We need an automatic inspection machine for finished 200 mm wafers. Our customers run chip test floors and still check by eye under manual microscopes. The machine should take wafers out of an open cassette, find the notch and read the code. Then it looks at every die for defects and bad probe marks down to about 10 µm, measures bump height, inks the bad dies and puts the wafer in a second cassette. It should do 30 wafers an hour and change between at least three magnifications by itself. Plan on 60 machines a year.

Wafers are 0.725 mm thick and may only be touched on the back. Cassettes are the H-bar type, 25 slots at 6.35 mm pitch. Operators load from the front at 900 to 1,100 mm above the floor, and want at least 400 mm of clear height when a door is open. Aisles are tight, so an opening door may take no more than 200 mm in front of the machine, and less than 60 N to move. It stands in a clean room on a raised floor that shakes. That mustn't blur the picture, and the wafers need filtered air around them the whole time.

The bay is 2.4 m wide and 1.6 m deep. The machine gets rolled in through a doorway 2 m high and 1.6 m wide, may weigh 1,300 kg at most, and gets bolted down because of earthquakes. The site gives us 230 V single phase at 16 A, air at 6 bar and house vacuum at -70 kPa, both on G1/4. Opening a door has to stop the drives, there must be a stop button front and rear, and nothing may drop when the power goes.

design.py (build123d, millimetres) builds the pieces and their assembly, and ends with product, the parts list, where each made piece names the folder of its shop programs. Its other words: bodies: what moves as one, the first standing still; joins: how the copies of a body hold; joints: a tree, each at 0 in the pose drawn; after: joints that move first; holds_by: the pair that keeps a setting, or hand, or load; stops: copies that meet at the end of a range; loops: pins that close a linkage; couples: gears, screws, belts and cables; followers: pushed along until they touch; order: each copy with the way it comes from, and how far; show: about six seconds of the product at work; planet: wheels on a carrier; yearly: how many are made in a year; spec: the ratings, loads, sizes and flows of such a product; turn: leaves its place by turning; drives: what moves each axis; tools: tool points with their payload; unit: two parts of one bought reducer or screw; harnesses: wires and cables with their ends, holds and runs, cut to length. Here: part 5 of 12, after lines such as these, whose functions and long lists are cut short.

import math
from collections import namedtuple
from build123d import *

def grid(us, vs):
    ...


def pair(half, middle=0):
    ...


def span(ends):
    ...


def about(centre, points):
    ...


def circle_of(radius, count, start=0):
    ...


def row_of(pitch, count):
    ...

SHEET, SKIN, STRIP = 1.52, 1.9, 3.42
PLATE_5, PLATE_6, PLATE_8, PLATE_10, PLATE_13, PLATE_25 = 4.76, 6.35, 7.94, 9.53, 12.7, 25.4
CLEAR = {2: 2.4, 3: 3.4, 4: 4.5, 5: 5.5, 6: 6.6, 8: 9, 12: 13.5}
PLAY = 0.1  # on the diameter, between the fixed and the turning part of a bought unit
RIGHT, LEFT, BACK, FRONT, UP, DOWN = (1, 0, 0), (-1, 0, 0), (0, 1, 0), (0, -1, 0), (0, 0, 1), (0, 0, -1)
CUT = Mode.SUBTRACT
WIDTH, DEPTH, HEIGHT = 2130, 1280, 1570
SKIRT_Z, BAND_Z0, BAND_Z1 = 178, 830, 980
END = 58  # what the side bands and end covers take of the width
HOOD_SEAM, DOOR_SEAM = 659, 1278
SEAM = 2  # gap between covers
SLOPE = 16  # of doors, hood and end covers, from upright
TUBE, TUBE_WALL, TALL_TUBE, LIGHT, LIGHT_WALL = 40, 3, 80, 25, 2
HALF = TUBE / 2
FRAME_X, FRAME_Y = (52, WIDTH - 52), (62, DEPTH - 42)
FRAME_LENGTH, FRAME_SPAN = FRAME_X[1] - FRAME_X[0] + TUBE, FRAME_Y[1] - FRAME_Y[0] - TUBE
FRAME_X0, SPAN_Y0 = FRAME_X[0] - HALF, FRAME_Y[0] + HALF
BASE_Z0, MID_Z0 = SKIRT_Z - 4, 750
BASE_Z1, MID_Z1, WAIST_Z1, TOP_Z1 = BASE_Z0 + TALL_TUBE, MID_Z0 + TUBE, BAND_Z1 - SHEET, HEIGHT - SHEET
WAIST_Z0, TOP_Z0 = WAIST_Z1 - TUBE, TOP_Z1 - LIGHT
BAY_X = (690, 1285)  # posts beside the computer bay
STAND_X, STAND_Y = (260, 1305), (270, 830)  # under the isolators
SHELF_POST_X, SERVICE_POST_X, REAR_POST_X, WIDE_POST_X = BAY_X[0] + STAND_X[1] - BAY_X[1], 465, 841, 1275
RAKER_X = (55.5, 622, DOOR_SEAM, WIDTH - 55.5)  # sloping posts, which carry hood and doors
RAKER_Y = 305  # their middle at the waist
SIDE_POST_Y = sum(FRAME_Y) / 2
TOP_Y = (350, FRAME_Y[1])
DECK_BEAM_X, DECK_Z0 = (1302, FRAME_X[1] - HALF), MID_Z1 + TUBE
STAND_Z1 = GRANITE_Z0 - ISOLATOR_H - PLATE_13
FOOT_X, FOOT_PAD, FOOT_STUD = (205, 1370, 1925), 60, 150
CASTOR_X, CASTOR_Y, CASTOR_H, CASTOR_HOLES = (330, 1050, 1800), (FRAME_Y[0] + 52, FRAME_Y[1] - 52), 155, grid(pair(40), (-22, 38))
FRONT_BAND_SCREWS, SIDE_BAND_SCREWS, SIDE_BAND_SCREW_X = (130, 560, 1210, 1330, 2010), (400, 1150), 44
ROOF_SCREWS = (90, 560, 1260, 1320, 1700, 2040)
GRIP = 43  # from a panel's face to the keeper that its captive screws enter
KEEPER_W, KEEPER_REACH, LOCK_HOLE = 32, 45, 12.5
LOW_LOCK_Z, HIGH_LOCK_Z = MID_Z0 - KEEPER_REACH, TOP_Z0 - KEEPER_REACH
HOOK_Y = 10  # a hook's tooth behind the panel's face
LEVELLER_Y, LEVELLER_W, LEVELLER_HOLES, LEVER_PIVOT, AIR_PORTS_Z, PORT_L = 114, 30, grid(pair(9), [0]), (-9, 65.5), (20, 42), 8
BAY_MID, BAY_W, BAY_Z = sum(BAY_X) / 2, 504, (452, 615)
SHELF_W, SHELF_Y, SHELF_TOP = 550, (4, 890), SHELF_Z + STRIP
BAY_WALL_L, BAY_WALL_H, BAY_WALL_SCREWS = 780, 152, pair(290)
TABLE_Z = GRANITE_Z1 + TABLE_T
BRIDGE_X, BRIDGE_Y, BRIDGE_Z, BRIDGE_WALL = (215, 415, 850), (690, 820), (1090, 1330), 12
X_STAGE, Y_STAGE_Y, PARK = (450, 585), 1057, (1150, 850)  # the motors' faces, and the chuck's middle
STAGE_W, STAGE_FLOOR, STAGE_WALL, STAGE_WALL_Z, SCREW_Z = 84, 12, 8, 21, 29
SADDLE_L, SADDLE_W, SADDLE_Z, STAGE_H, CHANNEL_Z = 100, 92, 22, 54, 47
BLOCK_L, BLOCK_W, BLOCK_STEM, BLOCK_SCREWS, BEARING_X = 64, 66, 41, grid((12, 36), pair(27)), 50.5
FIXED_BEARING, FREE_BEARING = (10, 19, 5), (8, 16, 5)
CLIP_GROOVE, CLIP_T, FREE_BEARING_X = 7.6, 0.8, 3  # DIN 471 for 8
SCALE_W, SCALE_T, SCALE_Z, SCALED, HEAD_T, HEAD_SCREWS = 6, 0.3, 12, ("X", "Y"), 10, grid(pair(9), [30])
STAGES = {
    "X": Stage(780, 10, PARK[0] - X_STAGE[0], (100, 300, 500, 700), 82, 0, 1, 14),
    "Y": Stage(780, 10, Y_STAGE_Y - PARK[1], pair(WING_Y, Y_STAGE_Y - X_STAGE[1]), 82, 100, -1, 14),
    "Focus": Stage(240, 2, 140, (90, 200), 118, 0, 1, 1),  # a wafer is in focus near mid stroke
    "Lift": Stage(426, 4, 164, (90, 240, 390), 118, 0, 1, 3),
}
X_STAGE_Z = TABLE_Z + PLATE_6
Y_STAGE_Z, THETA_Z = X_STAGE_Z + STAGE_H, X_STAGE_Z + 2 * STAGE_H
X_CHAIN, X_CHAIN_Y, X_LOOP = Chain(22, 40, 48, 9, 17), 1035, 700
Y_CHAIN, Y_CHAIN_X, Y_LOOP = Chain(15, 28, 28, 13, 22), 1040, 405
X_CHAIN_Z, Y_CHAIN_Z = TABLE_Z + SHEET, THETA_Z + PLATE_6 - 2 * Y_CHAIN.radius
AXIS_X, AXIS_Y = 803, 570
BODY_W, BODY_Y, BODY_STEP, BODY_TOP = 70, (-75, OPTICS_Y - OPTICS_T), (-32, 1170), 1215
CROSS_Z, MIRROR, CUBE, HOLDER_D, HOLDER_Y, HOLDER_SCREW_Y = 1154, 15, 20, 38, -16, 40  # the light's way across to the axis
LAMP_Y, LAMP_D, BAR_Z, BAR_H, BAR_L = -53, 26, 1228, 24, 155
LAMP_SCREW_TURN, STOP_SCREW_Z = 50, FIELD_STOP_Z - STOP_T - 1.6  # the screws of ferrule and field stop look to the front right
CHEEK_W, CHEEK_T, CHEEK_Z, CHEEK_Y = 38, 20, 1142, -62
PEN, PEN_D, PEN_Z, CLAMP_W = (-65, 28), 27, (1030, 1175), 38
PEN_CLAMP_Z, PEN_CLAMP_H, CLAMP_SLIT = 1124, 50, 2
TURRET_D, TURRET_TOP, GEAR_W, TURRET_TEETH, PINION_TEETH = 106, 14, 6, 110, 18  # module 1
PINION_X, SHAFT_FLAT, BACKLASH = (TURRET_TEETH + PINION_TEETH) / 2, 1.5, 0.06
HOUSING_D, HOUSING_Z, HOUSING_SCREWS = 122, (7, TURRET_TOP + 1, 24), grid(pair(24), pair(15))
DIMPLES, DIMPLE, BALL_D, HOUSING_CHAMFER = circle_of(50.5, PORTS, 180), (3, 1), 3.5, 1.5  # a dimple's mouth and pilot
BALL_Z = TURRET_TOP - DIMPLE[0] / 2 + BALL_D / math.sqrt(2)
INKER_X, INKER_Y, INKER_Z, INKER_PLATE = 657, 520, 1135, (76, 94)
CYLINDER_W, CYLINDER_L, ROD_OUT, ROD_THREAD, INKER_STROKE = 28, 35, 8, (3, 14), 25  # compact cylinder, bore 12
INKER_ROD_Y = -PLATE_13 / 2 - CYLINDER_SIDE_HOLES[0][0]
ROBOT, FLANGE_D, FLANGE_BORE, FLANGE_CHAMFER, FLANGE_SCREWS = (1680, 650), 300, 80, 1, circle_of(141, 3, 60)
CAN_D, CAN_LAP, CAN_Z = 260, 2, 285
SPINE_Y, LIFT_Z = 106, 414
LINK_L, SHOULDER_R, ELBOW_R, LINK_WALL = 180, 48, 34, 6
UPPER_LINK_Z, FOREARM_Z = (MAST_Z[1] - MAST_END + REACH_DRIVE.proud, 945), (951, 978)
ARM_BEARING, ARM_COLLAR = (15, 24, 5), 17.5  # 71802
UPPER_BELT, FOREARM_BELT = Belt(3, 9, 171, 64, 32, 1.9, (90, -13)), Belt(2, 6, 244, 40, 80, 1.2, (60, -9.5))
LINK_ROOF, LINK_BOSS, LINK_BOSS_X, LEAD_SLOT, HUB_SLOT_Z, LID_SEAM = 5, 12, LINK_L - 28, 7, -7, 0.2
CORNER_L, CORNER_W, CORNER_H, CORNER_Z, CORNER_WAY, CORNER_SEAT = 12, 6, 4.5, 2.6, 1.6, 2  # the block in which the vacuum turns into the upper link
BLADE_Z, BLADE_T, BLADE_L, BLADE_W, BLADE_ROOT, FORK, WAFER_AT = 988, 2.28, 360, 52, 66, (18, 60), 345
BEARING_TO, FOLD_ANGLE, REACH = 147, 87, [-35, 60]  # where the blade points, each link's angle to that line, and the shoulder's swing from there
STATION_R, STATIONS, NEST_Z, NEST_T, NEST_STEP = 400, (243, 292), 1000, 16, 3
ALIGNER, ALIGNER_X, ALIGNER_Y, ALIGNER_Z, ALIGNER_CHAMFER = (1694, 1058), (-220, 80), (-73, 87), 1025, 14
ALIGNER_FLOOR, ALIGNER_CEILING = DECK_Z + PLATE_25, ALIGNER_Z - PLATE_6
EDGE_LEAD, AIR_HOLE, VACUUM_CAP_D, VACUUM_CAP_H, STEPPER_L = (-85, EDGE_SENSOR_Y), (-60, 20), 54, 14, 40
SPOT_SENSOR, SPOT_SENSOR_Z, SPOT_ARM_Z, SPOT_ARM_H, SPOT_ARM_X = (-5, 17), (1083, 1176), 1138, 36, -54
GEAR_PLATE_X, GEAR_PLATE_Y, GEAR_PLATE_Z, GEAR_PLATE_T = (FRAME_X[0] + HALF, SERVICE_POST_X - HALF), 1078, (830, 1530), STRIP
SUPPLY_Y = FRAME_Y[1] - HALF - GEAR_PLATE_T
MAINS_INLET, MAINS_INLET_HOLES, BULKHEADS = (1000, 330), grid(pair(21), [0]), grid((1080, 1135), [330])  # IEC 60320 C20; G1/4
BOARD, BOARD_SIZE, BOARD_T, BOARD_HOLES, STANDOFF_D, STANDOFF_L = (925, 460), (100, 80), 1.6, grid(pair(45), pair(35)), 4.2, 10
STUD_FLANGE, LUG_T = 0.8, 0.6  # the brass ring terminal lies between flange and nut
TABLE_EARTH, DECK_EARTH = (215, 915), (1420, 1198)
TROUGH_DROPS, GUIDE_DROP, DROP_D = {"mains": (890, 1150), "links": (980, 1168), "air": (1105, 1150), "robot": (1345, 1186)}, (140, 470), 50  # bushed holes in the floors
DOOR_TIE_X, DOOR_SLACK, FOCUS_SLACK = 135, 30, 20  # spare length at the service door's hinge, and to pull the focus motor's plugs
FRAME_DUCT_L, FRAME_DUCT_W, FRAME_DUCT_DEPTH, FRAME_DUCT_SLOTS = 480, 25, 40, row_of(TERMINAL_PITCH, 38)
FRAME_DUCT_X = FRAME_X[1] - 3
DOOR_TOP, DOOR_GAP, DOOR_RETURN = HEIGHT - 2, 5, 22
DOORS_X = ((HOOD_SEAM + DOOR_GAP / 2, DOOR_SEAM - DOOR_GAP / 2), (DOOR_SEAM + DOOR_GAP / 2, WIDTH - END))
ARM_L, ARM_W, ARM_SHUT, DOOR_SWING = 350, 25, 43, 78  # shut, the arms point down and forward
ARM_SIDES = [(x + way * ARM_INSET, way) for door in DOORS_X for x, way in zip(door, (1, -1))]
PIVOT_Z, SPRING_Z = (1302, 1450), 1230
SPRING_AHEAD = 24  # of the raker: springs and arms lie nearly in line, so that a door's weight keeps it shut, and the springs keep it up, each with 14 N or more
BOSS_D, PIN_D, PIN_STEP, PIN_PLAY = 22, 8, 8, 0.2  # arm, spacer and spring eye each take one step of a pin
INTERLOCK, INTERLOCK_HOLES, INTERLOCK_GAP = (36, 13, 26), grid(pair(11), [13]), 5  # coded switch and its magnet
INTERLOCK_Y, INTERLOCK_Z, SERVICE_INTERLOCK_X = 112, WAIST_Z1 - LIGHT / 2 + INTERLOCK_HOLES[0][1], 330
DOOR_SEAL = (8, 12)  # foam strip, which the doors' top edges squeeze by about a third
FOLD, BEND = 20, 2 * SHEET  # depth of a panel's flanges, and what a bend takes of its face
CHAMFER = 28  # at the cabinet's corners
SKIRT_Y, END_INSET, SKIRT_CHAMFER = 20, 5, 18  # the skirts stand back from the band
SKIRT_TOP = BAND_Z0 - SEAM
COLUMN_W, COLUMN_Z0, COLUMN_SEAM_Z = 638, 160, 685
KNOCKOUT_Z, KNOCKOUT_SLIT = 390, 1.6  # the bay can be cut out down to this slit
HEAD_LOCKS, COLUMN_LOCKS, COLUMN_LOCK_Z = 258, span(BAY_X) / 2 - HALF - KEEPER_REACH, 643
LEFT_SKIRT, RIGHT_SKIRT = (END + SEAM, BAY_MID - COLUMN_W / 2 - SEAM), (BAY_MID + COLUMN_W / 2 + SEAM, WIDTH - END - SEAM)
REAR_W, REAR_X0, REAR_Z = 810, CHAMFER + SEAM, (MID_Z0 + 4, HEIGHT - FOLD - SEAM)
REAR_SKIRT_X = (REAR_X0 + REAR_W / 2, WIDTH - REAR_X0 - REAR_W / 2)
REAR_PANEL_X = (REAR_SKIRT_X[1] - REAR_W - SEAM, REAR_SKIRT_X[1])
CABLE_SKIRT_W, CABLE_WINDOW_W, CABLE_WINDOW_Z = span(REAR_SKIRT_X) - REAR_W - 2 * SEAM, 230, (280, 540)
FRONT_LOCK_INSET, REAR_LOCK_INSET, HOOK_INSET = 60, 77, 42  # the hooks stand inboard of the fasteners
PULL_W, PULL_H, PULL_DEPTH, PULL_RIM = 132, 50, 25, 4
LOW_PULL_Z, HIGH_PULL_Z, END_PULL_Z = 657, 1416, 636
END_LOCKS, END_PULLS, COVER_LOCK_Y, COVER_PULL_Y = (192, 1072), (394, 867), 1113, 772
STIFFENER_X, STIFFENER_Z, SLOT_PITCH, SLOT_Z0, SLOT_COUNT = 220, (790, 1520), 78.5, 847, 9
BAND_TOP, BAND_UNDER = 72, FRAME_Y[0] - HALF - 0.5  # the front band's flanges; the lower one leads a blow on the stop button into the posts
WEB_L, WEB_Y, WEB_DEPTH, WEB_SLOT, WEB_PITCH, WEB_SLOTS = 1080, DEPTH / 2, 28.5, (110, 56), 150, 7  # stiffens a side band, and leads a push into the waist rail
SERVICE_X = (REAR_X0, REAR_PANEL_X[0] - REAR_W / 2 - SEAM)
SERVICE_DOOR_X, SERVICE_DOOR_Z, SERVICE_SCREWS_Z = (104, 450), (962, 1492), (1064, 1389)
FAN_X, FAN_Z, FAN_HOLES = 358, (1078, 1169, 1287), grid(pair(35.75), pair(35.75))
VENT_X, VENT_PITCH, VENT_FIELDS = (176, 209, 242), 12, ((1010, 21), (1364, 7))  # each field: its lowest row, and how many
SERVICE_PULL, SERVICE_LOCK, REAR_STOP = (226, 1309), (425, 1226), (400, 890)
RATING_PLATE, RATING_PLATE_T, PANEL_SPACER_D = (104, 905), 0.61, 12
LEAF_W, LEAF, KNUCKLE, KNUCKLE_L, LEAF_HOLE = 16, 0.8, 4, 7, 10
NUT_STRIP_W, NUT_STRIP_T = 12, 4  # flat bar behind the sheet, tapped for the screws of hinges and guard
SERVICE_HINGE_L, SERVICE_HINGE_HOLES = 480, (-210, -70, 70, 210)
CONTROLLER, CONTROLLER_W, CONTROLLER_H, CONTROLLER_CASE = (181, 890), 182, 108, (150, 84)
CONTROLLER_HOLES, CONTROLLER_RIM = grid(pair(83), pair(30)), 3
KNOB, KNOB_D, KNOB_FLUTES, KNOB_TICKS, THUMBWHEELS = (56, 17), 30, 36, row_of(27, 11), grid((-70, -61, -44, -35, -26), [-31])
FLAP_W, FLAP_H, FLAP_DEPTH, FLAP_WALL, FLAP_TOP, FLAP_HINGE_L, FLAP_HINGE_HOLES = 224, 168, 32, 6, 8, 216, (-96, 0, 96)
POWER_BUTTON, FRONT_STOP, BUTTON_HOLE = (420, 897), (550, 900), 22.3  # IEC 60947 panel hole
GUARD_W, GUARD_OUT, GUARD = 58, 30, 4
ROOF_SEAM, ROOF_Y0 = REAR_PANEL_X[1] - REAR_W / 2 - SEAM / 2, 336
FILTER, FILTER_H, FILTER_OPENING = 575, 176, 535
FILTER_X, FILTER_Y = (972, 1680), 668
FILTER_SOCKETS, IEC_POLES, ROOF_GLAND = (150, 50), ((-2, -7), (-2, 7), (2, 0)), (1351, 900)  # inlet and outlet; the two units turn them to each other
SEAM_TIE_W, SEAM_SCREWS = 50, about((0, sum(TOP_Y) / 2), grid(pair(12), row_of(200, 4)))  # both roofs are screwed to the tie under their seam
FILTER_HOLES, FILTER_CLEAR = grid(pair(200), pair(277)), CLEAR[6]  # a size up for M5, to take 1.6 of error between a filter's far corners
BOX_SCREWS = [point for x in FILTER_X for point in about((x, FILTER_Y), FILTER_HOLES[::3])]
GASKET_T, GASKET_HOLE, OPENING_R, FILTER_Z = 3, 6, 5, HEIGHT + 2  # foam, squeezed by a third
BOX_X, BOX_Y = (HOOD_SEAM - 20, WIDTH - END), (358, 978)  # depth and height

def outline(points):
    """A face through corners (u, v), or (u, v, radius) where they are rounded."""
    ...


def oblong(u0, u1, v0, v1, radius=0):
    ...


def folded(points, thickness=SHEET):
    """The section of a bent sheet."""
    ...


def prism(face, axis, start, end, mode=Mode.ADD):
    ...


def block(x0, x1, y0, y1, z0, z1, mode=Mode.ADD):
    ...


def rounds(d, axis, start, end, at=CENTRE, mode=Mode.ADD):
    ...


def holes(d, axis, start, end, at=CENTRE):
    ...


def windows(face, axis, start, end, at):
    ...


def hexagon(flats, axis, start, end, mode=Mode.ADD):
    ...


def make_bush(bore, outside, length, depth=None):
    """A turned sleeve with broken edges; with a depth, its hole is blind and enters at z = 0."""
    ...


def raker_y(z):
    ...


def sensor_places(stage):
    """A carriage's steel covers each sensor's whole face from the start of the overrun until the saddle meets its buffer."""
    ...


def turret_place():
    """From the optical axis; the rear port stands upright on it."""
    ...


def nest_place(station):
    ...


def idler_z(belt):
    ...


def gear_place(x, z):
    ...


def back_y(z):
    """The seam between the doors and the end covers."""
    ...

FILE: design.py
def make_door_seal():
    with BuildPart() as seal:
        block(DOORS_X[0][0], DOORS_X[1][1], -DOOR_SEAL[0], 0, -DOOR_SEAL[1], 0)
    return seal.part


# ---- Panels: the outer face lies on y = 0, and the flanges fold to +y ----
def tray(x0, x1, z0, z1, depth=FOLD):
    prism(folded([(x0, depth), (x0, 0), (x1, 0), (x1, depth)]), "z", z0 + BEND, z1 - BEND)
    prism(folded([(depth, z1), (0, z1), (0, z0), (depth, z0)]), "x", x0 + BEND, x1 - BEND)


def pull_opening():
    return oblong(*pair(PULL_W / 2 - PULL_RIM), *pair(PULL_H / 2 - PULL_RIM))


def make_panel(width, z0, z1, lock_inset, lock_z, pull_z):
    """A lift-off panel, from the middle of its lower edge."""
    with BuildPart() as panel:
        tray(*pair(width / 2), 0, z1 - z0)
        holes(LOCK_HOLE, "y", 0, SHEET, grid(pair(width / 2 - lock_inset), [lock_z - z0]))
        windows(pull_opening(), "y", 0, SHEET, [(0, pull_z - z0)])
        windows(oblong(*pair(4), *pair(3)), "z", 0, SHEET, grid(pair(width / 2 - lock_inset - HOOK_INSET), [HOOK_Y]))
    return panel.part


def make_front_skirt(width):
    return make_panel(width, SKIRT_Z, SKIRT_TOP, FRONT_LOCK_INSET, LOW_LOCK_Z, LOW_PULL_Z)


def make_rear_skirt(width, centres):
    """Its top flange is notched for the hooks of the panels above."""
    top = REAR_Z[0] - SEAM
    hooks = {centre - x for centre in centres for panel in REAR_PANEL_X for x in pair(REAR_W / 2 - REAR_LOCK_INSET - HOOK_INSET, panel)}
    with BuildPart() as skirt:
        add(make_panel(width, SKIRT_Z, top, REAR_LOCK_INSET, LOW_LOCK_Z, LOW_PULL_Z))
        windows(oblong(*pair(5), BEND, FOLD), "z", top - SKIRT_Z - SHEET, top - SKIRT_Z, [(x, 0) for x in sorted(hooks) if abs(x) < width / 2])
    return skirt.part


def make_cable_skirt():
    with BuildPart() as skirt:
        add(make_rear_skirt(CABLE_SKIRT_W, [WIDTH / 2]))
        prism(oblong(*pair(CABLE_WINDOW_W / 2), *[z - SKIRT_Z for z in CABLE_WINDOW_Z], 4), "y", 0, SHEET, CUT)
    return skirt.part


def make_rear_panel():
    return make_panel(REAR_W, *REAR_Z, REAR_LOCK_INSET, HIGH_LOCK_Z, HIGH_PULL_Z)


def make_stiffener():
    with BuildPart() as stiffener:
        prism(folded([(-42, 0), (-25, 0), (-25, 14), (25, 14), (25, 0), (42, 0)]), "z", 0, span(STIFFENER_Z))
        windows(oblong(*pair(14), *pair(28), 14), "y", 14, 14 + SHEET, [(0, SLOT_Z0 - STIFFENER_Z[0] + k * SLOT_PITCH) for k in range(SLOT_COUNT)])
    return stiffener.part


def make_flush_pull():
    with BuildPart() as pull:
        prism(oblong(*pair(PULL_W / 2), *pair(PULL_H / 2), 2), "y", -3, 0)
        prism(oblong(*pair(PULL_W / 2 - PULL_RIM - 0.1), *pair(PULL_H / 2 - PULL_RIM - 0.1), 3), "y", 0, PULL_DEPTH)
        for side in (-1, 1):  # catches behind the sheet
            wall = side * (PULL_W / 2 - PULL_RIM - 0.1)
            prism(outline([(wall, SHEET), (wall + side * 0.7, SHEET), (wall, SHEET + 6)]), "z", *pair(8))
        prism(oblong(*pair(PULL_W / 2 - 14), *pair(PULL_H / 2 - 7), 2), "y", -3, PULL_DEPTH - 2, CUT)
        heads = grid(pair(PULL_W / 2 - 9), [0])  # of the screws that hold its back on
        holes(6.5, "y", PULL_DEPTH - 2, PULL_DEPTH, heads)
        rounds(5.5, "y", PULL_DEPTH - 2, PULL_DEPTH, heads)
        holes(2.5, "y", PULL_DEPTH - 1.5, PULL_DEPTH, heads)
    return pull.part


def make_panel_fastener():
    """The screw turns and floats in a cup, whose catches spring out behind the sheet."""
    with BuildPart() as fastener:
        rounds(22, "y", -9, 0)
        chamfer(fastener.edges().sort_by(Axis.Y)[0], 2)
        rounds(11.9, "y", 0, GRIP)
        rounds(5, "y", GRIP, GRIP + 8)
        prism(outline([(-6.7, SHEET), (6.7, SHEET), (5.5, SHEET + 9), (-5.5, SHEET + 9)]), "z", *pair(1.5))
        holes(12, "y", -9, -8)
        hexagon(4, "y", -8, -3, CUT)
    return fastener.part


def column_face(height):
    """Its return flanges bear on the posts."""
    half, post = COLUMN_W / 2, FRAME_Y[0] - HALF
    side = [(half - SKIRT_CHAMFER, 0), (half, SKIRT_CHAMFER), (half, post), (half - FOLD, post)]
    prism(folded([(-x, y) for x, y in side[::-1]] + side), "z", 0, height)


def make_column_head():
    with BuildPart() as head:
        column_face(SKIRT_TOP - COLUMN_SEAM_Z - SEAM)
        holes(LOCK_HOLE, "y", 0, SHEET, grid(pair(HEAD_LOCKS), [LOW_LOCK_Z - COLUMN_SEAM_Z - SEAM]))
    return head.part


def make_column_cover():
    with BuildPart() as cover:
        column_face(COLUMN_SEAM_Z - SEAM - COLUMN_Z0)
        prism(oblong(*pair(BAY_W / 2), *[z - COLUMN_Z0 for z in BAY_Z], 3), "y", 0, SHEET, CUT)
        windows(oblong(*pair(BAY_W / 6 - 1.5), *pair(KNOCKOUT_SLIT / 2)), "y", 0, SHEET, grid(row_of(BAY_W / 3, 3), [KNOCKOUT_Z - COLUMN_Z0]))
        holes(LOCK_HOLE, "y", 0, SHEET, grid(pair(COLUMN_LOCKS), [COLUMN_LOCK_Z - COLUMN_Z0]))
    return cover.part


# ---- Left end: the outer face looks to -x; y as in the machine, z from the lower edge ----
def make_end_skirt():
    height, y0, y1 = SKIRT_TOP - SKIRT_Z, SKIRT_Y + SKIRT_CHAMFER, DEPTH - CHAMFER + END_INSET
    with BuildPart() as skirt:
        prism(folded([(CHAMFER, DEPTH), (END_INSET, y1), (END_INSET, y0), (END_INSET + SKIRT_CHAMFER, SKIRT_Y), (END, SKIRT_Y)]), "z", BEND, height)
        prism(folded([(END_INSET, FOLD), (END_INSET, 0), (END_INSET + FOLD, 0)]), "y", y0 + BEND, y1 - BEND)
        holes(LOCK_HOLE, "x", END_INSET, END_INSET + SHEET, grid(END_LOCKS, [LOW_LOCK_Z - SKIRT_Z]))
        windows(pull_opening(), "x", END_INSET, END_INSET + SHEET, grid(END_PULLS, [END_PULL_Z - SKIRT_Z]))
        windows(oblong(*pair(3), *pair(4)), "z", 0, SHEET, grid([END_INSET + HOOK_Y], END_LOCKS))
    return skirt.part


def make_side_band():
    """The top flange runs on over both chamfers."""
    height, y0, y1 = BAND_Z1 - BAND_Z0, CHAMFER + SHEET, DEPTH - CHAMFER - SHEET
    post = (FRAME_X0 - SEAM, FRAME_Y[1] - HALF - 6)
    with BuildPart() as band:
        prism(folded([(CHAMFER, DEPTH), (0, DEPTH - CHAMFER), (0, CHAMFER), (CHAMFER, 0), (END, 0)]), "z", 0, height - BEND)
        prism(folded([(FOLD, height), (0, height), (0, height - FOLD)]), "y", y0, y1)
        prism(outline([(BEND, CHAMFER - BEND), (CHAMFER, 0), (END, 0), (END, post[1]), (CHAMFER, post[1]), (CHAMFER, DEPTH), (BEND, DEPTH - CHAMFER + BEND)]), "z", height - SHEET, height)
        block(RAKER_X[0] - LIGHT / 2 - 5, END, *pair(HALF, RAKER_Y), height - SHEET, height, CUT)
        holes(CLEAR[5], "z", height - SHEET, height, grid([SIDE_BAND_SCREW_X], SIDE_BAND_SCREWS))
    return band.part


def make_band_web():
    long, high = WEB_SLOT
    with BuildPart() as web:
        prism(folded([(0, 62), (0, 45), (WEB_DEPTH, 45), (WEB_DEPTH, -45), (0, -45), (0, -62)]), "x", *pair(WEB_L / 2))
        windows(oblong(*pair(long / 2), *pair(high / 2), 15), "y", WEB_DEPTH, WEB_DEPTH + SHEET, [(WEB_PITCH * (k - (WEB_SLOTS - 1) / 2), 0) for k in range(WEB_SLOTS)])
    return web.part


def make_end_cover():
    """Its lower flange drops over the heads of the side band's screws."""
    height, wide, rear = HEIGHT - BAND_Z1, END - SEAM, DEPTH - CHAMFER
    foot = back_y(BAND_Z1)
    with BuildPart() as cover:
        prism(outline([(foot + 2 * BEND, BEND), (rear - FOLD, BEND), (rear - FOLD, height - BEND), (back_y(HEIGHT) + BEND, height - BEND)]), "x", 0, SHEET)
        prism(folded([(CHAMFER, DEPTH), (0, rear), (0, rear - 2 * FOLD)]), "z", BEND, height - BEND)
        prism(folded([(wide, height), (0, height), (0, height - FOLD)]), "y", back_y(HEIGHT) + BEND, rear - SHEET)
        prism(outline([(BEND, back_y(HEIGHT)), (wide, back_y(HEIGHT)), (wide, rear + 8), (CHAMFER, rear + 8), (CHAMFER, DEPTH), (BEND, rear + BEND)]), "z", height - SHEET, height)
        prism(folded([(0, FOLD), (0, 0), (wide, 0)]), "y", SIDE_BAND_SCREWS[0] - TUBE, SIDE_BAND_SCREWS[1] + TUBE)
        slope = Plane(Pos(0, foot, 0) * Rot(-SLOPE, 0, 0)).offset(1.5 * BEND)
        extrude(slope * folded([(0, 1.8 * BEND), (0, 0), (wide, 0)]), (height - 2.5 * BEND) / math.cos(math.radians(SLOPE)), dir=slope.z_dir)
        holes(LOCK_HOLE, "x", 0, SHEET, grid((COVER_LOCK_Y, raker_y(HIGH_LOCK_Z)), [HIGH_LOCK_Z - BAND_Z1]))
        windows(pull_opening(), "x", 0, SHEET, [(COVER_PULL_Y, HIGH_PULL_Z - BAND_Z1)])
        holes(10, "z", 0, SHEET, grid([SIDE_BAND_SCREW_X], SIDE_BAND_SCREWS))
    return cover.part


# ---- Front band and its controls ----
def band_channel(x0, x1):
    prism(folded([(BAND_TOP, BAND_Z1), (0, BAND_Z1), (0, BAND_Z0), (BAND_UNDER, BAND_Z0)]), "x", x0, x1)
    holes(CLEAR[5], "z", WAIST_Z1, BAND_Z1, [(x, FRAME_Y[0]) for x in FRONT_BAND_SCREWS if x0 < x < x1])


def band_top_holes():
    return [*[CONTROLLER[0] + x for x in FLAP_HINGE_HOLES], *pair(GUARD_W / 2 - 10, POWER_BUTTON[0])]


def make_nut_strip(screw_places):
    """Along x, under z = 0."""
    with BuildPart() as strip:
        block(screw_places[0] - NUT_STRIP_W, screw_places[-1] + NUT_STRIP_W, *pair(NUT_STRIP_W / 2), -NUT_STRIP_T, 0)
        holes(3, "z", -NUT_STRIP_T, 0, grid(screw_places, [0]))
    return strip.part


def make_left_front_band():
    with BuildPart() as band:
        band_channel(END + 1, DOOR_SEAM - 0.5)
        windows(oblong(*pair(CONTROLLER_CASE[0] / 2 + 0.5), *pair(CONTROLLER_CASE[1] / 2 + 0.5)), "y", 0, SHEET, [CONTROLLER])
        holes(CLEAR[3], "y", 0, SHEET, [(CONTROLLER[0] + x, CONTROLLER[1] + z) for x, z in CONTROLLER_HOLES])
        holes(BUTTON_HOLE, "y", 0, SHEET, [POWER_BUTTON, FRONT_STOP])
        holes(CLEAR[3], "z", WAIST_Z1, BAND_Z1, grid(band_top_holes(), [LEAF_HOLE]))
    return band.part


def make_right_front_band():
    with BuildPart() as band:
        band_channel(DOOR_SEAM + 0.5, WIDTH - END - 1)
    return band.part


def make_inker_controller():
    half, top = CONTROLLER_W / 2, CONTROLLER_H / 2
    outer, inner = (outline([(rim - half, -top), (half - rim, -top), (half - rim, top - rim, 6 - rim), (rim - half, top - rim, 6 - rim)]) for rim in (0, CONTROLLER_RIM))
    with BuildPart() as controller:
        prism(outer, "y", -9, 0)
        prism(inner, "y", -9, -6, CUT)
        block(*pair(CONTROLLER_CASE[0] / 2), 0, 110, *pair(CONTROLLER_CASE[1] / 2))
        holes(3, "y", -5, 0, CONTROLLER_HOLES)
        block(-77, -30, -9, -6, 0, 22)  # dot counter
        block(-73, -49, -9, -8, 6, 17, CUT)
        for x, z in THUMBWHEELS:
            block(*pair(4, x), -10, -6, *pair(9, z))
        windows(oblong(*pair(2), *pair(3)), "y", -10, -9, THUMBWHEELS)
        rounds(KNOB_D, "y", -22, -6, [KNOB])  # sets the dot's size
        holes(1.2, "y", -22, -6, about(KNOB, circle_of(KNOB_D / 2, KNOB_FLUTES)))
        rounds(10, "y", -10, -6, [(-3, 18), (-4, -36)])  # mode switch, reset button
        rounds(4, "y", -22, -10, [(-3, 18)])
        rounds(6, "y", -10, -6, [(-4, -9), (25, -9), (25, -36), (-37, 10)])  # lamps
        with Locations(*[Pos(KNOB[0], -6, KNOB[1]) * Rot(0, angle, 0) * Pos(0, 0, 20) for angle in KNOB_TICKS]):
            Box(1, 0.8, 4, mode=CUT)
    return controller.part


def make_flap():
    """Clear lid over the inker's controller, from the middle of its upper rear edge."""
    with BuildPart() as flap:
        prism(oblong(*pair(FLAP_W / 2), -FLAP_H, 0, 4), "y", -FLAP_DEPTH, 0)
        prism(oblong(*pair(FLAP_W / 2 - FLAP_WALL), FLAP_WALL - FLAP_H, -FLAP_TOP, 6.5), "y", FLAP_WALL - FLAP_DEPTH, 0, CUT)
        holes(3, "z", -FLAP_TOP, 0, grid(FLAP_HINGE_HOLES, [-LEAF_HOLE]))
    return flap.part


def make_hinge_leaf(length, screw_places, fixed):
    """Half a piano hinge, flat on z = 0 along x. The fixed leaf lies to +y, and has the pin."""
    side, count = (1 if fixed else -1), length // (2 * KNUCKLE_L) * 2 + 1
    step, axis = length / count, [(0, KNUCKLE / 2)]
    with BuildPart() as leaf:
        block(*pair(length / 2), 0, side * LEAF_W, 0, LEAF)
        rounds(KNUCKLE - 0.1, "x", *pair(length / 2), axis)
        windows(oblong(-0.1, step + 0.1, *pair(KNUCKLE / 2 + 0.3)), "z", 0, KNUCKLE, [(k * step - length / 2, 0) for k in range(fixed, count, 2)])
        rounds(2 if fixed else 2 + PLAY, "x", *pair(length / 2), axis, Mode.ADD if fixed else CUT)
        holes(CLEAR[3], "z", 0, LEAF, grid(screw_places, [side * LEAF_HOLE]))
    return leaf.part


def make_button_guard():
    top, bottom = BAND_Z1 + GUARD - POWER_BUTTON[1], BAND_Z0 - POWER_BUTTON[1]
    with BuildPart() as guard:
        prism(folded([(2 * LEAF_HOLE, top), (-GUARD_OUT, top), (-GUARD_OUT, bottom), (-0.5, bottom)], GUARD), "x", *pair(GUARD_W / 2))
        prism(oblong(*pair(18), *pair(34), 18), "y", -GUARD_OUT, GUARD - GUARD_OUT, CUT)
        holes(CLEAR[3], "z", top - GUARD, top, grid(pair(GUARD_W / 2 - 10), [LEAF_HOLE]))
    return guard.part


def button_stem():
    rounds(22, "y", 0, 14)
    block(*pair(7.5), 14, 47, *pair(7.5))  # contacts


def make_power_button():
    with BuildPart() as button:
        prism(oblong(*pair(15.5), *pair(30), 15.5), "y", -9, 0)
        block(*pair(13), -12, -9, *pair(6))  # lamp between the keys
        button_stem()
    return button.part


def make_power_key():
    with BuildPart() as key:
        prism(outline([(-13, 6.5), (13, 6.5), (13, 27.5, 13), (-13, 27.5, 13)]), "y", -12, -9)
    return key.part


def make_stop_button():
    with BuildPart() as button:
        rounds(40, "y", -39, -20)
        fillet(button.edges().sort_by(Axis.Y)[0], 8)
        rounds(20, "y", -20, -11)
        rounds(29.5, "y", -11, 0)
        button_stem()
    return button.part


def make_stop_guard():
    """Clear wings above and below the mushroom head."""
    with BuildPart() as guard:
        prism(folded([(-40, -36), (0, -36), (0, 36), (-40, 36)], GUARD), "x", *pair(20))
        holes(BUTTON_HOLE, "y", -GUARD, 0)
    return guard.part


# ---- Service panel and door: x runs against the machine's, z as in the machine ----
def from_rear(points):
    return [(-x, z) for x, z in points]


def service_hinge_holes(side):
    return [(SERVICE_DOOR_X[0] + side * LEAF_HOLE, sum(SERVICE_DOOR_Z) / 2 + z) for z in SERVICE_HINGE_HOLES]


def fan_holes():
    return [(FAN_X + u, z + v) for z in FAN_Z for u, v in FAN_HOLES]


def make_service_panel():
    with BuildPart() as panel:
        tray(-SERVICE_X[1], -SERVICE_X[0], *REAR_Z)
        block(-SERVICE_DOOR_X[1], -SERVICE_DOOR_X[0], 0, SHEET, *SERVICE_DOOR_Z, CUT)
        holes(CLEAR[5], "y", 0, SHEET, from_rear(grid((FRAME_X[0], SERVICE_POST_X), SERVICE_SCREWS_Z)))
        holes(CLEAR[3], "y", 0, SHEET, from_rear(service_hinge_holes(-1)))
        holes(BUTTON_HOLE, "y", 0, SHEET, from_rear([REAR_STOP]))
    return panel.part


def make_panel_spacer():
    return make_bush(CLEAR[5], PANEL_SPACER_D, DEPTH - SHEET - FRAME_Y[1] - HALF)


def make_door_stop():
    with BuildPart() as stop:
        prism(folded([(FOLD, 40), (0, 40), (0, -40), (FOLD, -40)]), "x", *pair(14))
    return stop.part


def make_service_door():
    vents = [(x, z + k * VENT_PITCH) for x in VENT_X for z, rows in VENT_FIELDS for k in range(rows)]
    with BuildPart() as door:
        prism(oblong(1.5 - SERVICE_DOOR_X[1], -1.5 - SERVICE_DOOR_X[0], SERVICE_DOOR_Z[0] + 1.5, SERVICE_DOOR_Z[1] - 1.5, 2), "y", 0, SHEET)
        holes(76, "y", 0, SHEET, from_rear(grid([FAN_X], FAN_Z)))
        holes(CLEAR[4], "y", 0, SHEET, from_rear(fan_holes()))
        holes(CLEAR[3], "y", 0, SHEET, from_rear(service_hinge_holes(1)))
        holes(19.2, "y", 0, SHEET, from_rear([SERVICE_LOCK]))
        windows(pull_opening(), "y", 0, SHEET, from_rear([SERVICE_PULL]))
        windows(oblong(*pair(14), *pair(2.5)), "y", 0, SHEET, from_rear(vents))
    return door.part


def make_fan():
    with BuildPart() as fan:
        prism(oblong(*pair(40), *pair(40), 4), "y", 0, 25)
        holes(76, "y", 0, 25)
        holes(4, "y", 0, 25, FAN_HOLES)
        rounds(35, "y", 3, 25)
        block(*pair(39), 22, 25, *pair(1.5))
        block(*pair(1.5), 22, 25, *pair(39))
        with Locations(*[Pos(0, 12, 0) * Rot(0, 360 * k / 7, 0) * Pos(25, 0, 0) * Rot(35, 0, 0) for k in range(7)]):
            Box(22, 1.2, 14)
    return fan.part


def make_fan_guard():
    with BuildPart() as guard:
        for d in (76, 62, 48, 34, 20):
            rounds(d, "y", -3.2, -1.4)
            holes(d - 3.2, "y", -3.2, -1.4)
        with Locations(*[Pos(0, -0.8, 0) * Rot(0, turn, 0) for turn in (45, 135)]):
            Box(100, 1.6, 1.6)
        rounds(8, "y", -1.6, 0, FAN_HOLES)
        holes(CLEAR[4], "y", -1.6, 0, FAN_HOLES)
    return guard.part


def make_lock_barrel():
    with BuildPart() as barrel:
        rounds(23, "y", -2.5, 0)
        rounds(19, "y", 0, 8)
        holes(13 + PLAY, "y", -2.5, 8)
    return barrel.part


def make_lock_plug():
    with BuildPart() as plug:
        rounds(13, "y", -2.6, 8.1)
        rounds(18, "y", -8, -2.6)
        block(*pair(3), -24, -8, *pair(15))  # wing
        holes(5, "y", -1, 8.1)
    return plug.part


def make_lock_cam():
    """Cranked, so that its tip bears behind the door's stop."""
    with BuildPart() as cam:
        prism(folded([(-35, 2 * SHEET + 0.05), (-18, 2 * SHEET + 0.05), (-13, 8.1), (8, 8.1)], 2), "z", *pair(8))
        holes(CLEAR[5], "y", 8.1, 10.1)
    return cam.part


def make_rating_plate():
    with BuildPart() as plate:
        prism(oblong(*pair(62), *pair(45), 3), "y", -RATING_PLATE_T, 0)
    return plate.part


# ---- Roof and filter box: x and y as in the machine ----
def roof_screws():
    return grid(ROOF_SCREWS, TOP_Y) + about((ROOF_SEAM, 0), SEAM_SCREWS)


def make_roof(right):
    x0, x1 = (ROOF_SEAM + SEAM / 2, WIDTH - END) if right else (END, ROOF_SEAM - SEAM / 2)
    lip = (x0, WIDTH - REAR_X0) if right else (REAR_X0, x1)
    with BuildPart() as roof:
        block(x0, x1, ROOF_Y0, DEPTH - BEND, -SHEET, 0)
        prism(folded([(DEPTH, -FOLD), (DEPTH, 0), (DEPTH - FOLD + SEAM, 0)]), "x", *lip)
        windows(oblong(*pair(FILTER_OPENING / 2), *pair(FILTER_OPENING / 2), OPENING_R), "z", -SHEET, 0, [(FILTER_X[right], FILTER_Y)])
        holes(FILTER_CLEAR, "z", -SHEET, 0, [(FILTER_X[right] + x, FILTER_Y + y) for x, y in FILTER_HOLES])
        holes(CLEAR[3], "z", -SHEET, 0, [(x, y) for x, y in roof_screws() if x0 < x < x1])
        if right:
            holes(DROP_D, "z", -SHEET, 0, [ROOF_GLAND])
    return roof.part


def make_filter_gasket():
    with BuildPart() as gasket:
        prism(oblong(*pair(FILTER / 2), *pair(FILTER / 2), OPENING_R), "z", 0, GASKET_T)
        prism(oblong(*pair(FILTER_OPENING / 2), *pair(FILTER_OPENING / 2), OPENING_R), "z", 0, GASKET_T, CUT)
        holes(GASKET_HOLE, "z", 0, GASKET_T, FILTER_HOLES)
    return gasket.part

def make_filter_unit():
    with BuildPart() as unit:
        block(*pair(FILTER / 2), *pair(FILTER / 2), 0, FILTER_H)
        block(*pair(FILTER_OPENING / 2), *pair(FILTER_OPENING / 2), 0, 4, CUT)
        holes(230, "z", FILTER_H - 70, FILTER_H)  # inlet
        rounds(100, "z", FILTER_H - 70, FILTER_H - 15)
        holes(5, "z", 0, 14, FILTER_HOLES)
        holes(5, "z", FILTER_H - 14, FILTER_H, FILTER_HOLES)
        windows(oblong(*pair(8.5), *pair(12.5), 2), "x", FILTER / 2 - 16, FILTER / 2, [(FILTER_SOCKETS[0], FILTER_H / 2)])  # IEC 60320 C14
        rounds(3, "x", FILTER / 2 - 16, FILTER / 2 - 1, about((FILTER_SOCKETS[0], FILTER_H / 2), IEC_POLES))
        holes(4, "x", FILTER / 2 - 16, FILTER / 2, about((FILTER_SOCKETS[1], FILTER_H / 2), IEC_POLES))  # IEC 60320 F
    return unit.part


def make_filter_box():
    """A deep tray; its face, with a grille over each fan, is the top."""
    slots = [(x + u, FILTER_Y + 14 * k) for x in FILTER_X for u in (-84, 0, 84) for k in range(-8, 9)]
    with BuildPart() as box:
        tray(*BOX_X, *BOX_Y, FILTER_Z + FILTER_H + SHEET - HEIGHT - 0.5)
        windows(oblong(*pair(38), *pair(4.5)), "y", 0, SHEET, slots)
        holes(FILTER_CLEAR, "y", 0, SHEET, BOX_SCREWS)
    return box.part


# ---- Places ----
def seats(way, level, points, frame=Location()):
    """Places whose z looks the given way, at one level along that axis: where screws bear."""
    index = [abs(v) for v in way].index(1)
    return [frame * Plane((*p[:index], level, *p[index:]), z_dir=way).location for p in points]


def facing(way, frame, x=0, y=0, z=0):
    return frame * Plane((x, y, z), z_dir=way).location


def spot(frame, x=0, y=0, z=0):
    return list((frame * Pos(x, y, z)).position)


def heading(frame, way):
    return [round(v, 6) for v in (frame * Pos(*way)).position - frame.position]


def on_rear(x, z):
    """A place on a wall has x along the wall and y into the machine."""
    return Pos(x, DEPTH, z) * Rot(0, 0, 180)


def on_ends(ys, z, inset=0):
    return [Pos(inset, y, z) * Rot(0, 0, -90) for y in ys] + [Pos(WIDTH - inset, y, z) * Rot(0, 0, 90) for y in ys]


def fittings(copy, place, width, locks, lock_z, hook_z, pull_z):
    """A lift-off panel's fasteners, hooks and pull; place lies on its face at floor level."""
    return {copy: ([place * Pos(x, 0, lock_z) for x in pair(width / 2 - locks)], [place * Pos(x, 0, hook_z) for x in pair(width / 2 - locks - HOOK_INSET)], [place * Pos(0, 0, pull_z)])}


LIFT_OFF = {
    **fittings("Left front skirt-1", Pos(sum(LEFT_SKIRT) / 2, SKIRT_Y), span(LEFT_SKIRT), FRONT_LOCK_INSET, LOW_LOCK_Z, SKIRT_Z, LOW_PULL_Z),
    **fittings("Right front skirt-1", Pos(sum(RIGHT_SKIRT) / 2, SKIRT_Y), span(RIGHT_SKIRT), FRONT_LOCK_INSET, LOW_LOCK_Z, SKIRT_Z, LOW_PULL_Z),
    **fittings("Rear skirt-1", on_rear(REAR_SKIRT_X[0], 0), REAR_W, REAR_LOCK_INSET, LOW_LOCK_Z, SKIRT_Z, LOW_PULL_Z),
    **fittings("Rear skirt-2", on_rear(REAR_SKIRT_X[1], 0), REAR_W, REAR_LOCK_INSET, LOW_LOCK_Z, SKIRT_Z, LOW_PULL_Z),
    **fittings("Cable skirt-1", on_rear(WIDTH / 2, 0), CABLE_SKIRT_W, REAR_LOCK_INSET, LOW_LOCK_Z, SKIRT_Z, LOW_PULL_Z),
    **fittings("Rear panel-1", on_rear(REAR_PANEL_X[0], 0), REAR_W, REAR_LOCK_INSET, HIGH_LOCK_Z, REAR_Z[0], HIGH_PULL_Z),
    **fittings("Rear panel-2", on_rear(REAR_PANEL_X[1], 0), REAR_W, REAR_LOCK_INSET, HIGH_LOCK_Z, REAR_Z[0], HIGH_PULL_Z),
    "Left end skirt-1": (on_ends(END_LOCKS, LOW_LOCK_Z, END_INSET)[:2], on_ends(END_LOCKS, SKIRT_Z, END_INSET)[:2], on_ends(END_PULLS, END_PULL_Z, END_INSET)[:2]),
    "Right end skirt-1": (on_ends(END_LOCKS, LOW_LOCK_Z, END_INSET)[2:], on_ends(END_LOCKS, SKIRT_Z, END_INSET)[2:], on_ends(END_PULLS, END_PULL_Z, END_INSET)[2:]),
    "Column head-1": ([Pos(x, 0, LOW_LOCK_Z) for x in pair(HEAD_LOCKS, BAY_MID)], [], []),
    "Column cover-1": ([Pos(x, 0, COLUMN_LOCK_Z) * Rot(0, turn, 0) for x, turn in zip(pair(COLUMN_LOCKS, BAY_MID), (-90, 90))], [], []),
    "Left end cover-1": (on_ends((COVER_LOCK_Y, raker_y(HIGH_LOCK_Z)), HIGH_LOCK_Z)[:2], [], on_ends([COVER_PULL_Y], HIGH_PULL_Z)[:1]),
    "Right end cover-1": (on_ends((COVER_LOCK_Y, raker_y(HIGH_LOCK_Z)), HIGH_LOCK_Z)[2:], [], on_ends([COVER_PULL_Y], HIGH_PULL_Z)[1:]),
}
LOCKS, HOOKS, PULLS = ([(panel, place) for panel, kinds in LIFT_OFF.items() for place in kinds[k]] for k in range(3))
KEPT_LOCKS = LOCKS[:-4] + LOCKS[-4::2]  # the end covers' front fasteners enter the rakers' bushes
KEEPER_RAILS = [*["Left mid rail-1"] * 2, *["Right mid rail-1"] * 2, *["Rear mid rail-1"] * 6, *["Rear top rail-1"] * 4, *["Side mid rail-1"] * 2, *["Side mid rail-2"] * 2,
                *["Bay mid rail-1"] * 2, "Front post-2", "Front post-3", "Top tie-1", "Top tie-3"]
HOOK_RAILS = [*["Base rail-1"] * 4, *["Base rail-2"] * 6, *["Rear mid rail-1"] * 4, *["Base tie-1"] * 2, *["Base tie-5"] * 2]
CASTOR_PADS = [Pos(x, y, BASE_Z0) * Rot(0, 0, turn) for y, turn in zip(CASTOR_Y, (0, 180)) for x in CASTOR_X]
FEET = [(x, y) for y in FRAME_Y for x in FOOT_X]
ANCHORS = [Pos(x, y) * Rot(0, 0, turn) for y in FRAME_Y for x, turn in ((FRAME_X0, 0), (WIDTH - FRAME_X0, 180))]
STAND_PADS = [Pos(x, y, STAND_Z1) * Rot(0, 0, turn) for x in STAND_X for y, turn in zip(STAND_Y, (0, 180))]
LEVELLERS = [pad * Pos(0, LEVELLER_Y, PLATE_13) for pad in STAND_PADS[:3]]  # the third serves both right isolators


BAY_WALLS = [Pos(x, SHELF_Y[0] + BAY_WALL_L / 2, SHELF_TOP) * Rot(0, 0, turn) for x, turn in zip(pair(BAY_W / 2, BAY_MID), (180, 0))]


SLIDES = {
    "X": Pos(*X_STAGE, X_STAGE_Z),
    "Y": Pos(PARK[0], Y_STAGE_Y, Y_STAGE_Z) * Rot(0, 0, -90),
    "Focus": Plane((AXIS_X, BRIDGE_Y[0], BRIDGE_Z[1]), x_dir=DOWN, z_dir=FRONT).location,
    "Lift": Plane((ROBOT[0], ROBOT[1] + SPINE_Y, LIFT_Z), x_dir=UP, z_dir=FRONT).location,
}
SADDLES = {stage: slide * Pos(STAGES[stage].saddle, 0, 0) for stage, slide in SLIDES.items()}
FAR_ENDS = {stage: slide * Pos(STAGES[stage].length, 0, 0) for stage, slide in SLIDES.items()}
FIXED_BEARINGS = [facing(RIGHT, slide, BEARING_X + k * FIXED_BEARING[2], z=SCREW_Z) for slide in SLIDES.values() for k in (0, 1)]
FREE_BEARINGS = [facing(RIGHT, end, FREE_BEARING_X, z=SCREW_Z) for end in FAR_ENDS.values()]
SENSORS = {stage: seats((0, STAGES[stage].side, 0), STAGES[stage].side * STAGE_W / 2, sensor_places(stage), slide) for stage, slide in SLIDES.items()}
READ_HEADS = [SADDLES[stage] * Rot(0, 0, 90 + 90 * STAGES[stage].side) * Pos(0, SADDLE_W / 2, 0) for stage in SCALED]


THETA = Pos(*PARK, THETA_Z)
X_CHAIN_AT, Y_CHAIN_AT = Pos(X_LOOP, X_CHAIN_Y, X_CHAIN_Z), Pos(Y_CHAIN_X, Y_LOOP, Y_CHAIN_Z) * Rot(0, 0, 90)
OPTICS = Pos(AXIS_X, AXIS_Y, 0)
LAMP_SCREWS = OPTICS * Pos(0, LAMP_Y) * Rot(0, 0, LAMP_SCREW_TURN)
SPLITTER = OPTICS * Pos(0, 0, CROSS_Z) * Rot(-90, 0, 0)
TURRET = OPTICS * turret_place()
GEAR_MOTOR = TURRET * Pos(PINION_X, 0, HOUSING_Z[2])
DETENT = TURRET * Pos(*DIMPLES[0], BALL_Z)
PINION = TURRET * Pos(PINION_X, 0, TURRET_TOP - GEAR_W) * Rot(0, 0, 180 / PINION_TEETH)
LAMP_CHEEKS = [OPTICS * Pos(x, CHEEK_Y, 0) * Rot(0, 0, turn) for x, turn in zip(pair(BODY_W / 2), (180, 0))]
PEN_CLAMP = OPTICS * Pos(*PEN, PEN_CLAMP_Z + PEN_CLAMP_H) * Rot(0, 180, 0)
INKER = Pos(INKER_X, INKER_Y, INKER_Z)
INKER_ROD = INKER * Pos((INKER_PLATE[0] + CYLINDER_W) / 2, INKER_ROD_Y, 0)


ROBOT_AT, ALIGNER_AT = Pos(*ROBOT), Pos(*ALIGNER)
UPPER_LINK = Pos(*ROBOT, UPPER_LINK_Z[1]) * Rot(0, 0, BEARING_TO - FOLD_ANGLE)
ELBOW = UPPER_LINK * Pos(LINK_L, 0, 0)
ELBOW_SHAFT = ELBOW * Rot(0, 0, 2 * FOLD_ANGLE)
FOREARM = ELBOW_SHAFT * Pos(0, 0, FOREARM_Z[1] - UPPER_LINK_Z[1])
WRIST = FOREARM * Pos(LINK_L, 0, 0) * Rot(0, 0, -FOLD_ANGLE)
BLADE = WRIST * Pos(0, 0, BLADE_Z - FOREARM_Z[1])
ARM_BEARINGS = [joint * Pos(0, 0, -k * ARM_BEARING[2]) for joint in (ELBOW, WRIST) for k in (2, 1)]
IDLERS = [link * Pos(*belt.idler, idler_z(belt)) for link, belt in ((UPPER_LINK, UPPER_BELT), (FOREARM, FOREARM_BELT))]
CORNER = UPPER_LINK * Rot(0, 0, 45) * Pos(0, 0, HUB_SLOT_Z - CORNER_H)
LIDS = [link * Pos(0, 0, -span(levels)) for link, levels in ((UPPER_LINK, UPPER_LINK_Z), (FOREARM, FOREARM_Z))]
LID_HALVES = [Location(), Pos(0, 0, -SHEET) * Rot(180, 0, 0)]
SWIVELS = [lid * Pos(LINK_L, 0, PLAY) * Rot(0, 0, 180) for lid in LIDS]
NESTS = [nest_place(station) * Pos(0, 0, NEST_Z) for station in STATIONS]
SPOT_ARM = ALIGNER_AT * Pos(*SPOT_SENSOR, SPOT_ARM_Z)
VACUUM_CAP = Pos(*ALIGNER, ALIGNER_CEILING - STEPPER_L)


def on_gear_plate(xs, zs):
    return [Pos(u, GEAR_PLATE_Y, z) for u, z in (gear_place(*point) for point in grid(xs, zs))]


def on_supply_plate(points, y=0):
    return [Pos(x, SUPPLY_Y + y, z) for x, z in points]


def on_pin(side, point, steps=0, toward=None):
    """A place on one of a door's pins, so many steps from its boss; z runs along the pin, and x toward another pin."""
    x, way = side
    return Plane((x + way * steps * PIN_STEP, *point), x_dir=(0, toward[0] - point[0], toward[1] - point[1]) if toward else BACK, z_dir=(way, 0, 0)).location


PIVOTS = [(raker_y(z), z) for z in PIVOT_Z]
DOOR_PINS = [(y - polar(ARM_L, ARM_SHUT)[0], z - polar(ARM_L, ARM_SHUT)[1]) for y, z in PIVOTS]
SPRING_PIN = (raker_y(SPRING_Z) - SPRING_AHEAD, SPRING_Z)
ARM_RAKERS = (2, 3, 3, 4)  # by the number of the side
SPRING_SHUT = math.dist(SPRING_PIN, DOOR_PINS[0])
SPRINGS = [on_pin(side, SPRING_PIN, 2.5, DOOR_PINS[0]) for side in ARM_SIDES]
DOORS = ("scanner door", "handler door")


FLAP_HINGE = Pos(CONTROLLER[0], 0, BAND_Z1)
SERVICE_HINGE = Plane((SERVICE_DOOR_X[0], DEPTH, sum(SERVICE_DOOR_Z) / 2), x_dir=DOWN, z_dir=BACK).location
POWER = Pos(POWER_BUTTON[0], 0, POWER_BUTTON[1])
STOPS = [Pos(FRONT_STOP[0], 0, FRONT_STOP[1]), on_rear(*REAR_STOP)]
BOARD_AT = Plane((BOARD[0], SUPPLY_Y + GEAR_PLATE_T - STANDOFF_L, BOARD[1]), x_dir=RIGHT, z_dir=FRONT).location
SILL_SIDES = [Pos(x, INTERLOCK_Y, INTERLOCK_Z) * Rot(0, 0, turn) for x, turn in zip(pair(LIGHT / 2, DOOR_SEAM), (90, -90))]
DOOR_SWITCHES = [side * Rot(0, 180, 0) for side in SILL_SIDES] + [on_rear(SERVICE_INTERLOCK_X, SERVICE_DOOR_Z[1] + 1) * Pos(0, SHEET, 0)]
DOOR_MAGNETS = [switch * Pos(0, out, -INTERLOCK_GAP) * Rot(0, 180, 0) for switch, out in zip(DOOR_SWITCHES, [(DOOR_GAP - LIGHT) / 2 + PLATE_5 + PLATE_8] * 2 + [0])]
SWITCH_STUDS = [seat for half in (DOOR_SWITCHES[2], DOOR_MAGNETS[2]) for seat in seats(BACK, 0, INTERLOCK_HOLES, half)]
EARTHS = {  # each earth wire has a stud of its own: the copy that carries it, and its place, with x along the lug
    name: (copy, Plane(at, x_dir=along, z_dir=out).location) for name, copy, at, along, out in (
        ("inlet", "Supply plate-1", (950, SUPPLY_Y, MAINS_INLET[1] - 30), RIGHT, FRONT),
        ("cable", "Supply plate-1", (1048, SUPPLY_Y, 362), UP, FRONT),
        ("rail", "Gear plate-1", (85, GEAR_PLATE_Y, 890), DOWN, BACK),
        ("gear plate", "Gear plate-1", (GEAR_PLATE_X[0] + GEAR_PLATE_T, 1218, 870), UP, RIGHT),
        ("door", "Service door-1", (DOOR_TIE_X, DEPTH - SHEET, 1300), DOWN, FRONT),
        ("frame", "Rear mid rail-1", (130, FRAME_Y[1], MID_Z1), FRONT, UP),
        ("rear rail", "Rear mid rail-1", (1335, FRAME_Y[1], MID_Z1), RIGHT, UP),
        ("left rail", "Side mid rail-1", (FRAME_X[0], TABLE_EARTH[1], MID_Z1), RIGHT, UP),
        ("top tie", "Top tie-1", (RAKER_X[0] + LIGHT / 2, 920, TOP_Z0 + LIGHT / 2), BACK, RIGHT),
        ("roof", "Left roof-1", (110, 1040, TOP_Z1), FRONT, DOWN))}
BONDS = {  # the anodised plates have a screw on a bare patch
    "table": ("Table-1", Plane((*TABLE_EARTH, TABLE_Z), x_dir=LEFT, z_dir=UP).location),
    "deck": ("Deck-1", Plane((*DECK_EARTH, DECK_Z0), x_dir=LEFT, z_dir=DOWN).location),
}
LUGS = {**{name: stud * Pos(0, 0, STUD_FLANGE) for name, (_, stud) in EARTHS.items()}, **{name: place for name, (_, place) in BONDS.items()}}
FILTER_SCREWS = [(x + u, FILTER_Y + v) for x in FILTER_X for u, v in FILTER_HOLES]
BEHIND = Pos(0, SHEET, 0) * Rot(-90, 0, 0)  # a nut's place behind a panel
UNDER_ROBOT = Pos(*ROBOT, CAN_Z - PLATE_13)
POST_DUCTS = [Pos(FRAME_DUCT_X, y, (BASE_Z1 + MID_Z0) / 2) * Rot(0, 0, turn) * Rot(0, 90, 0) for y, turn in zip(pair(FRAME_SPAN / 2, SIDE_POST_Y), (0, 180))]
TIE_DUCTS = [Pos(FRAME_DUCT_X, y, BASE_Z1) * Rot(0, 0, 90) * Rot(90, 0, 0) for y in pair((FRAME_SPAN - FRAME_DUCT_L) / 2 - FRAME_DUCT_DEPTH - SEAM, SIDE_POST_Y)]

# The place of every copy, by piece
AT = {
    # Frame
    "Base rail": [Pos(FRAME_X0, y, BASE_Z0 + TALL_TUBE / 2) for y in FRAME_Y],
    "Base tie": [Pos(x, SPAN_Y0, BASE_Z0 + TALL_TUBE / 2) for x in (FRAME_X[0], STAND_X[0], SHELF_POST_X, STAND_X[1], FRAME_X[1])],
    "Front post": [Pos(x, FRAME_Y[0], BASE_Z1) for x in (FRAME_X[0], *BAY_X, FRAME_X[1])],
    "Rear post": [Pos(x, FRAME_Y[1], BASE_Z1) for x in (FRAME_X[0], REAR_POST_X, BAY_X[1], FRAME_X[1])],
    "Side post": [Pos(x, SIDE_POST_Y, BASE_Z1) for x in FRAME_X],
    "Stand": [Pos(x, y, BASE_Z1) for x, y in grid(STAND_X, STAND_Y)],
    "Stand pad": STAND_PADS,
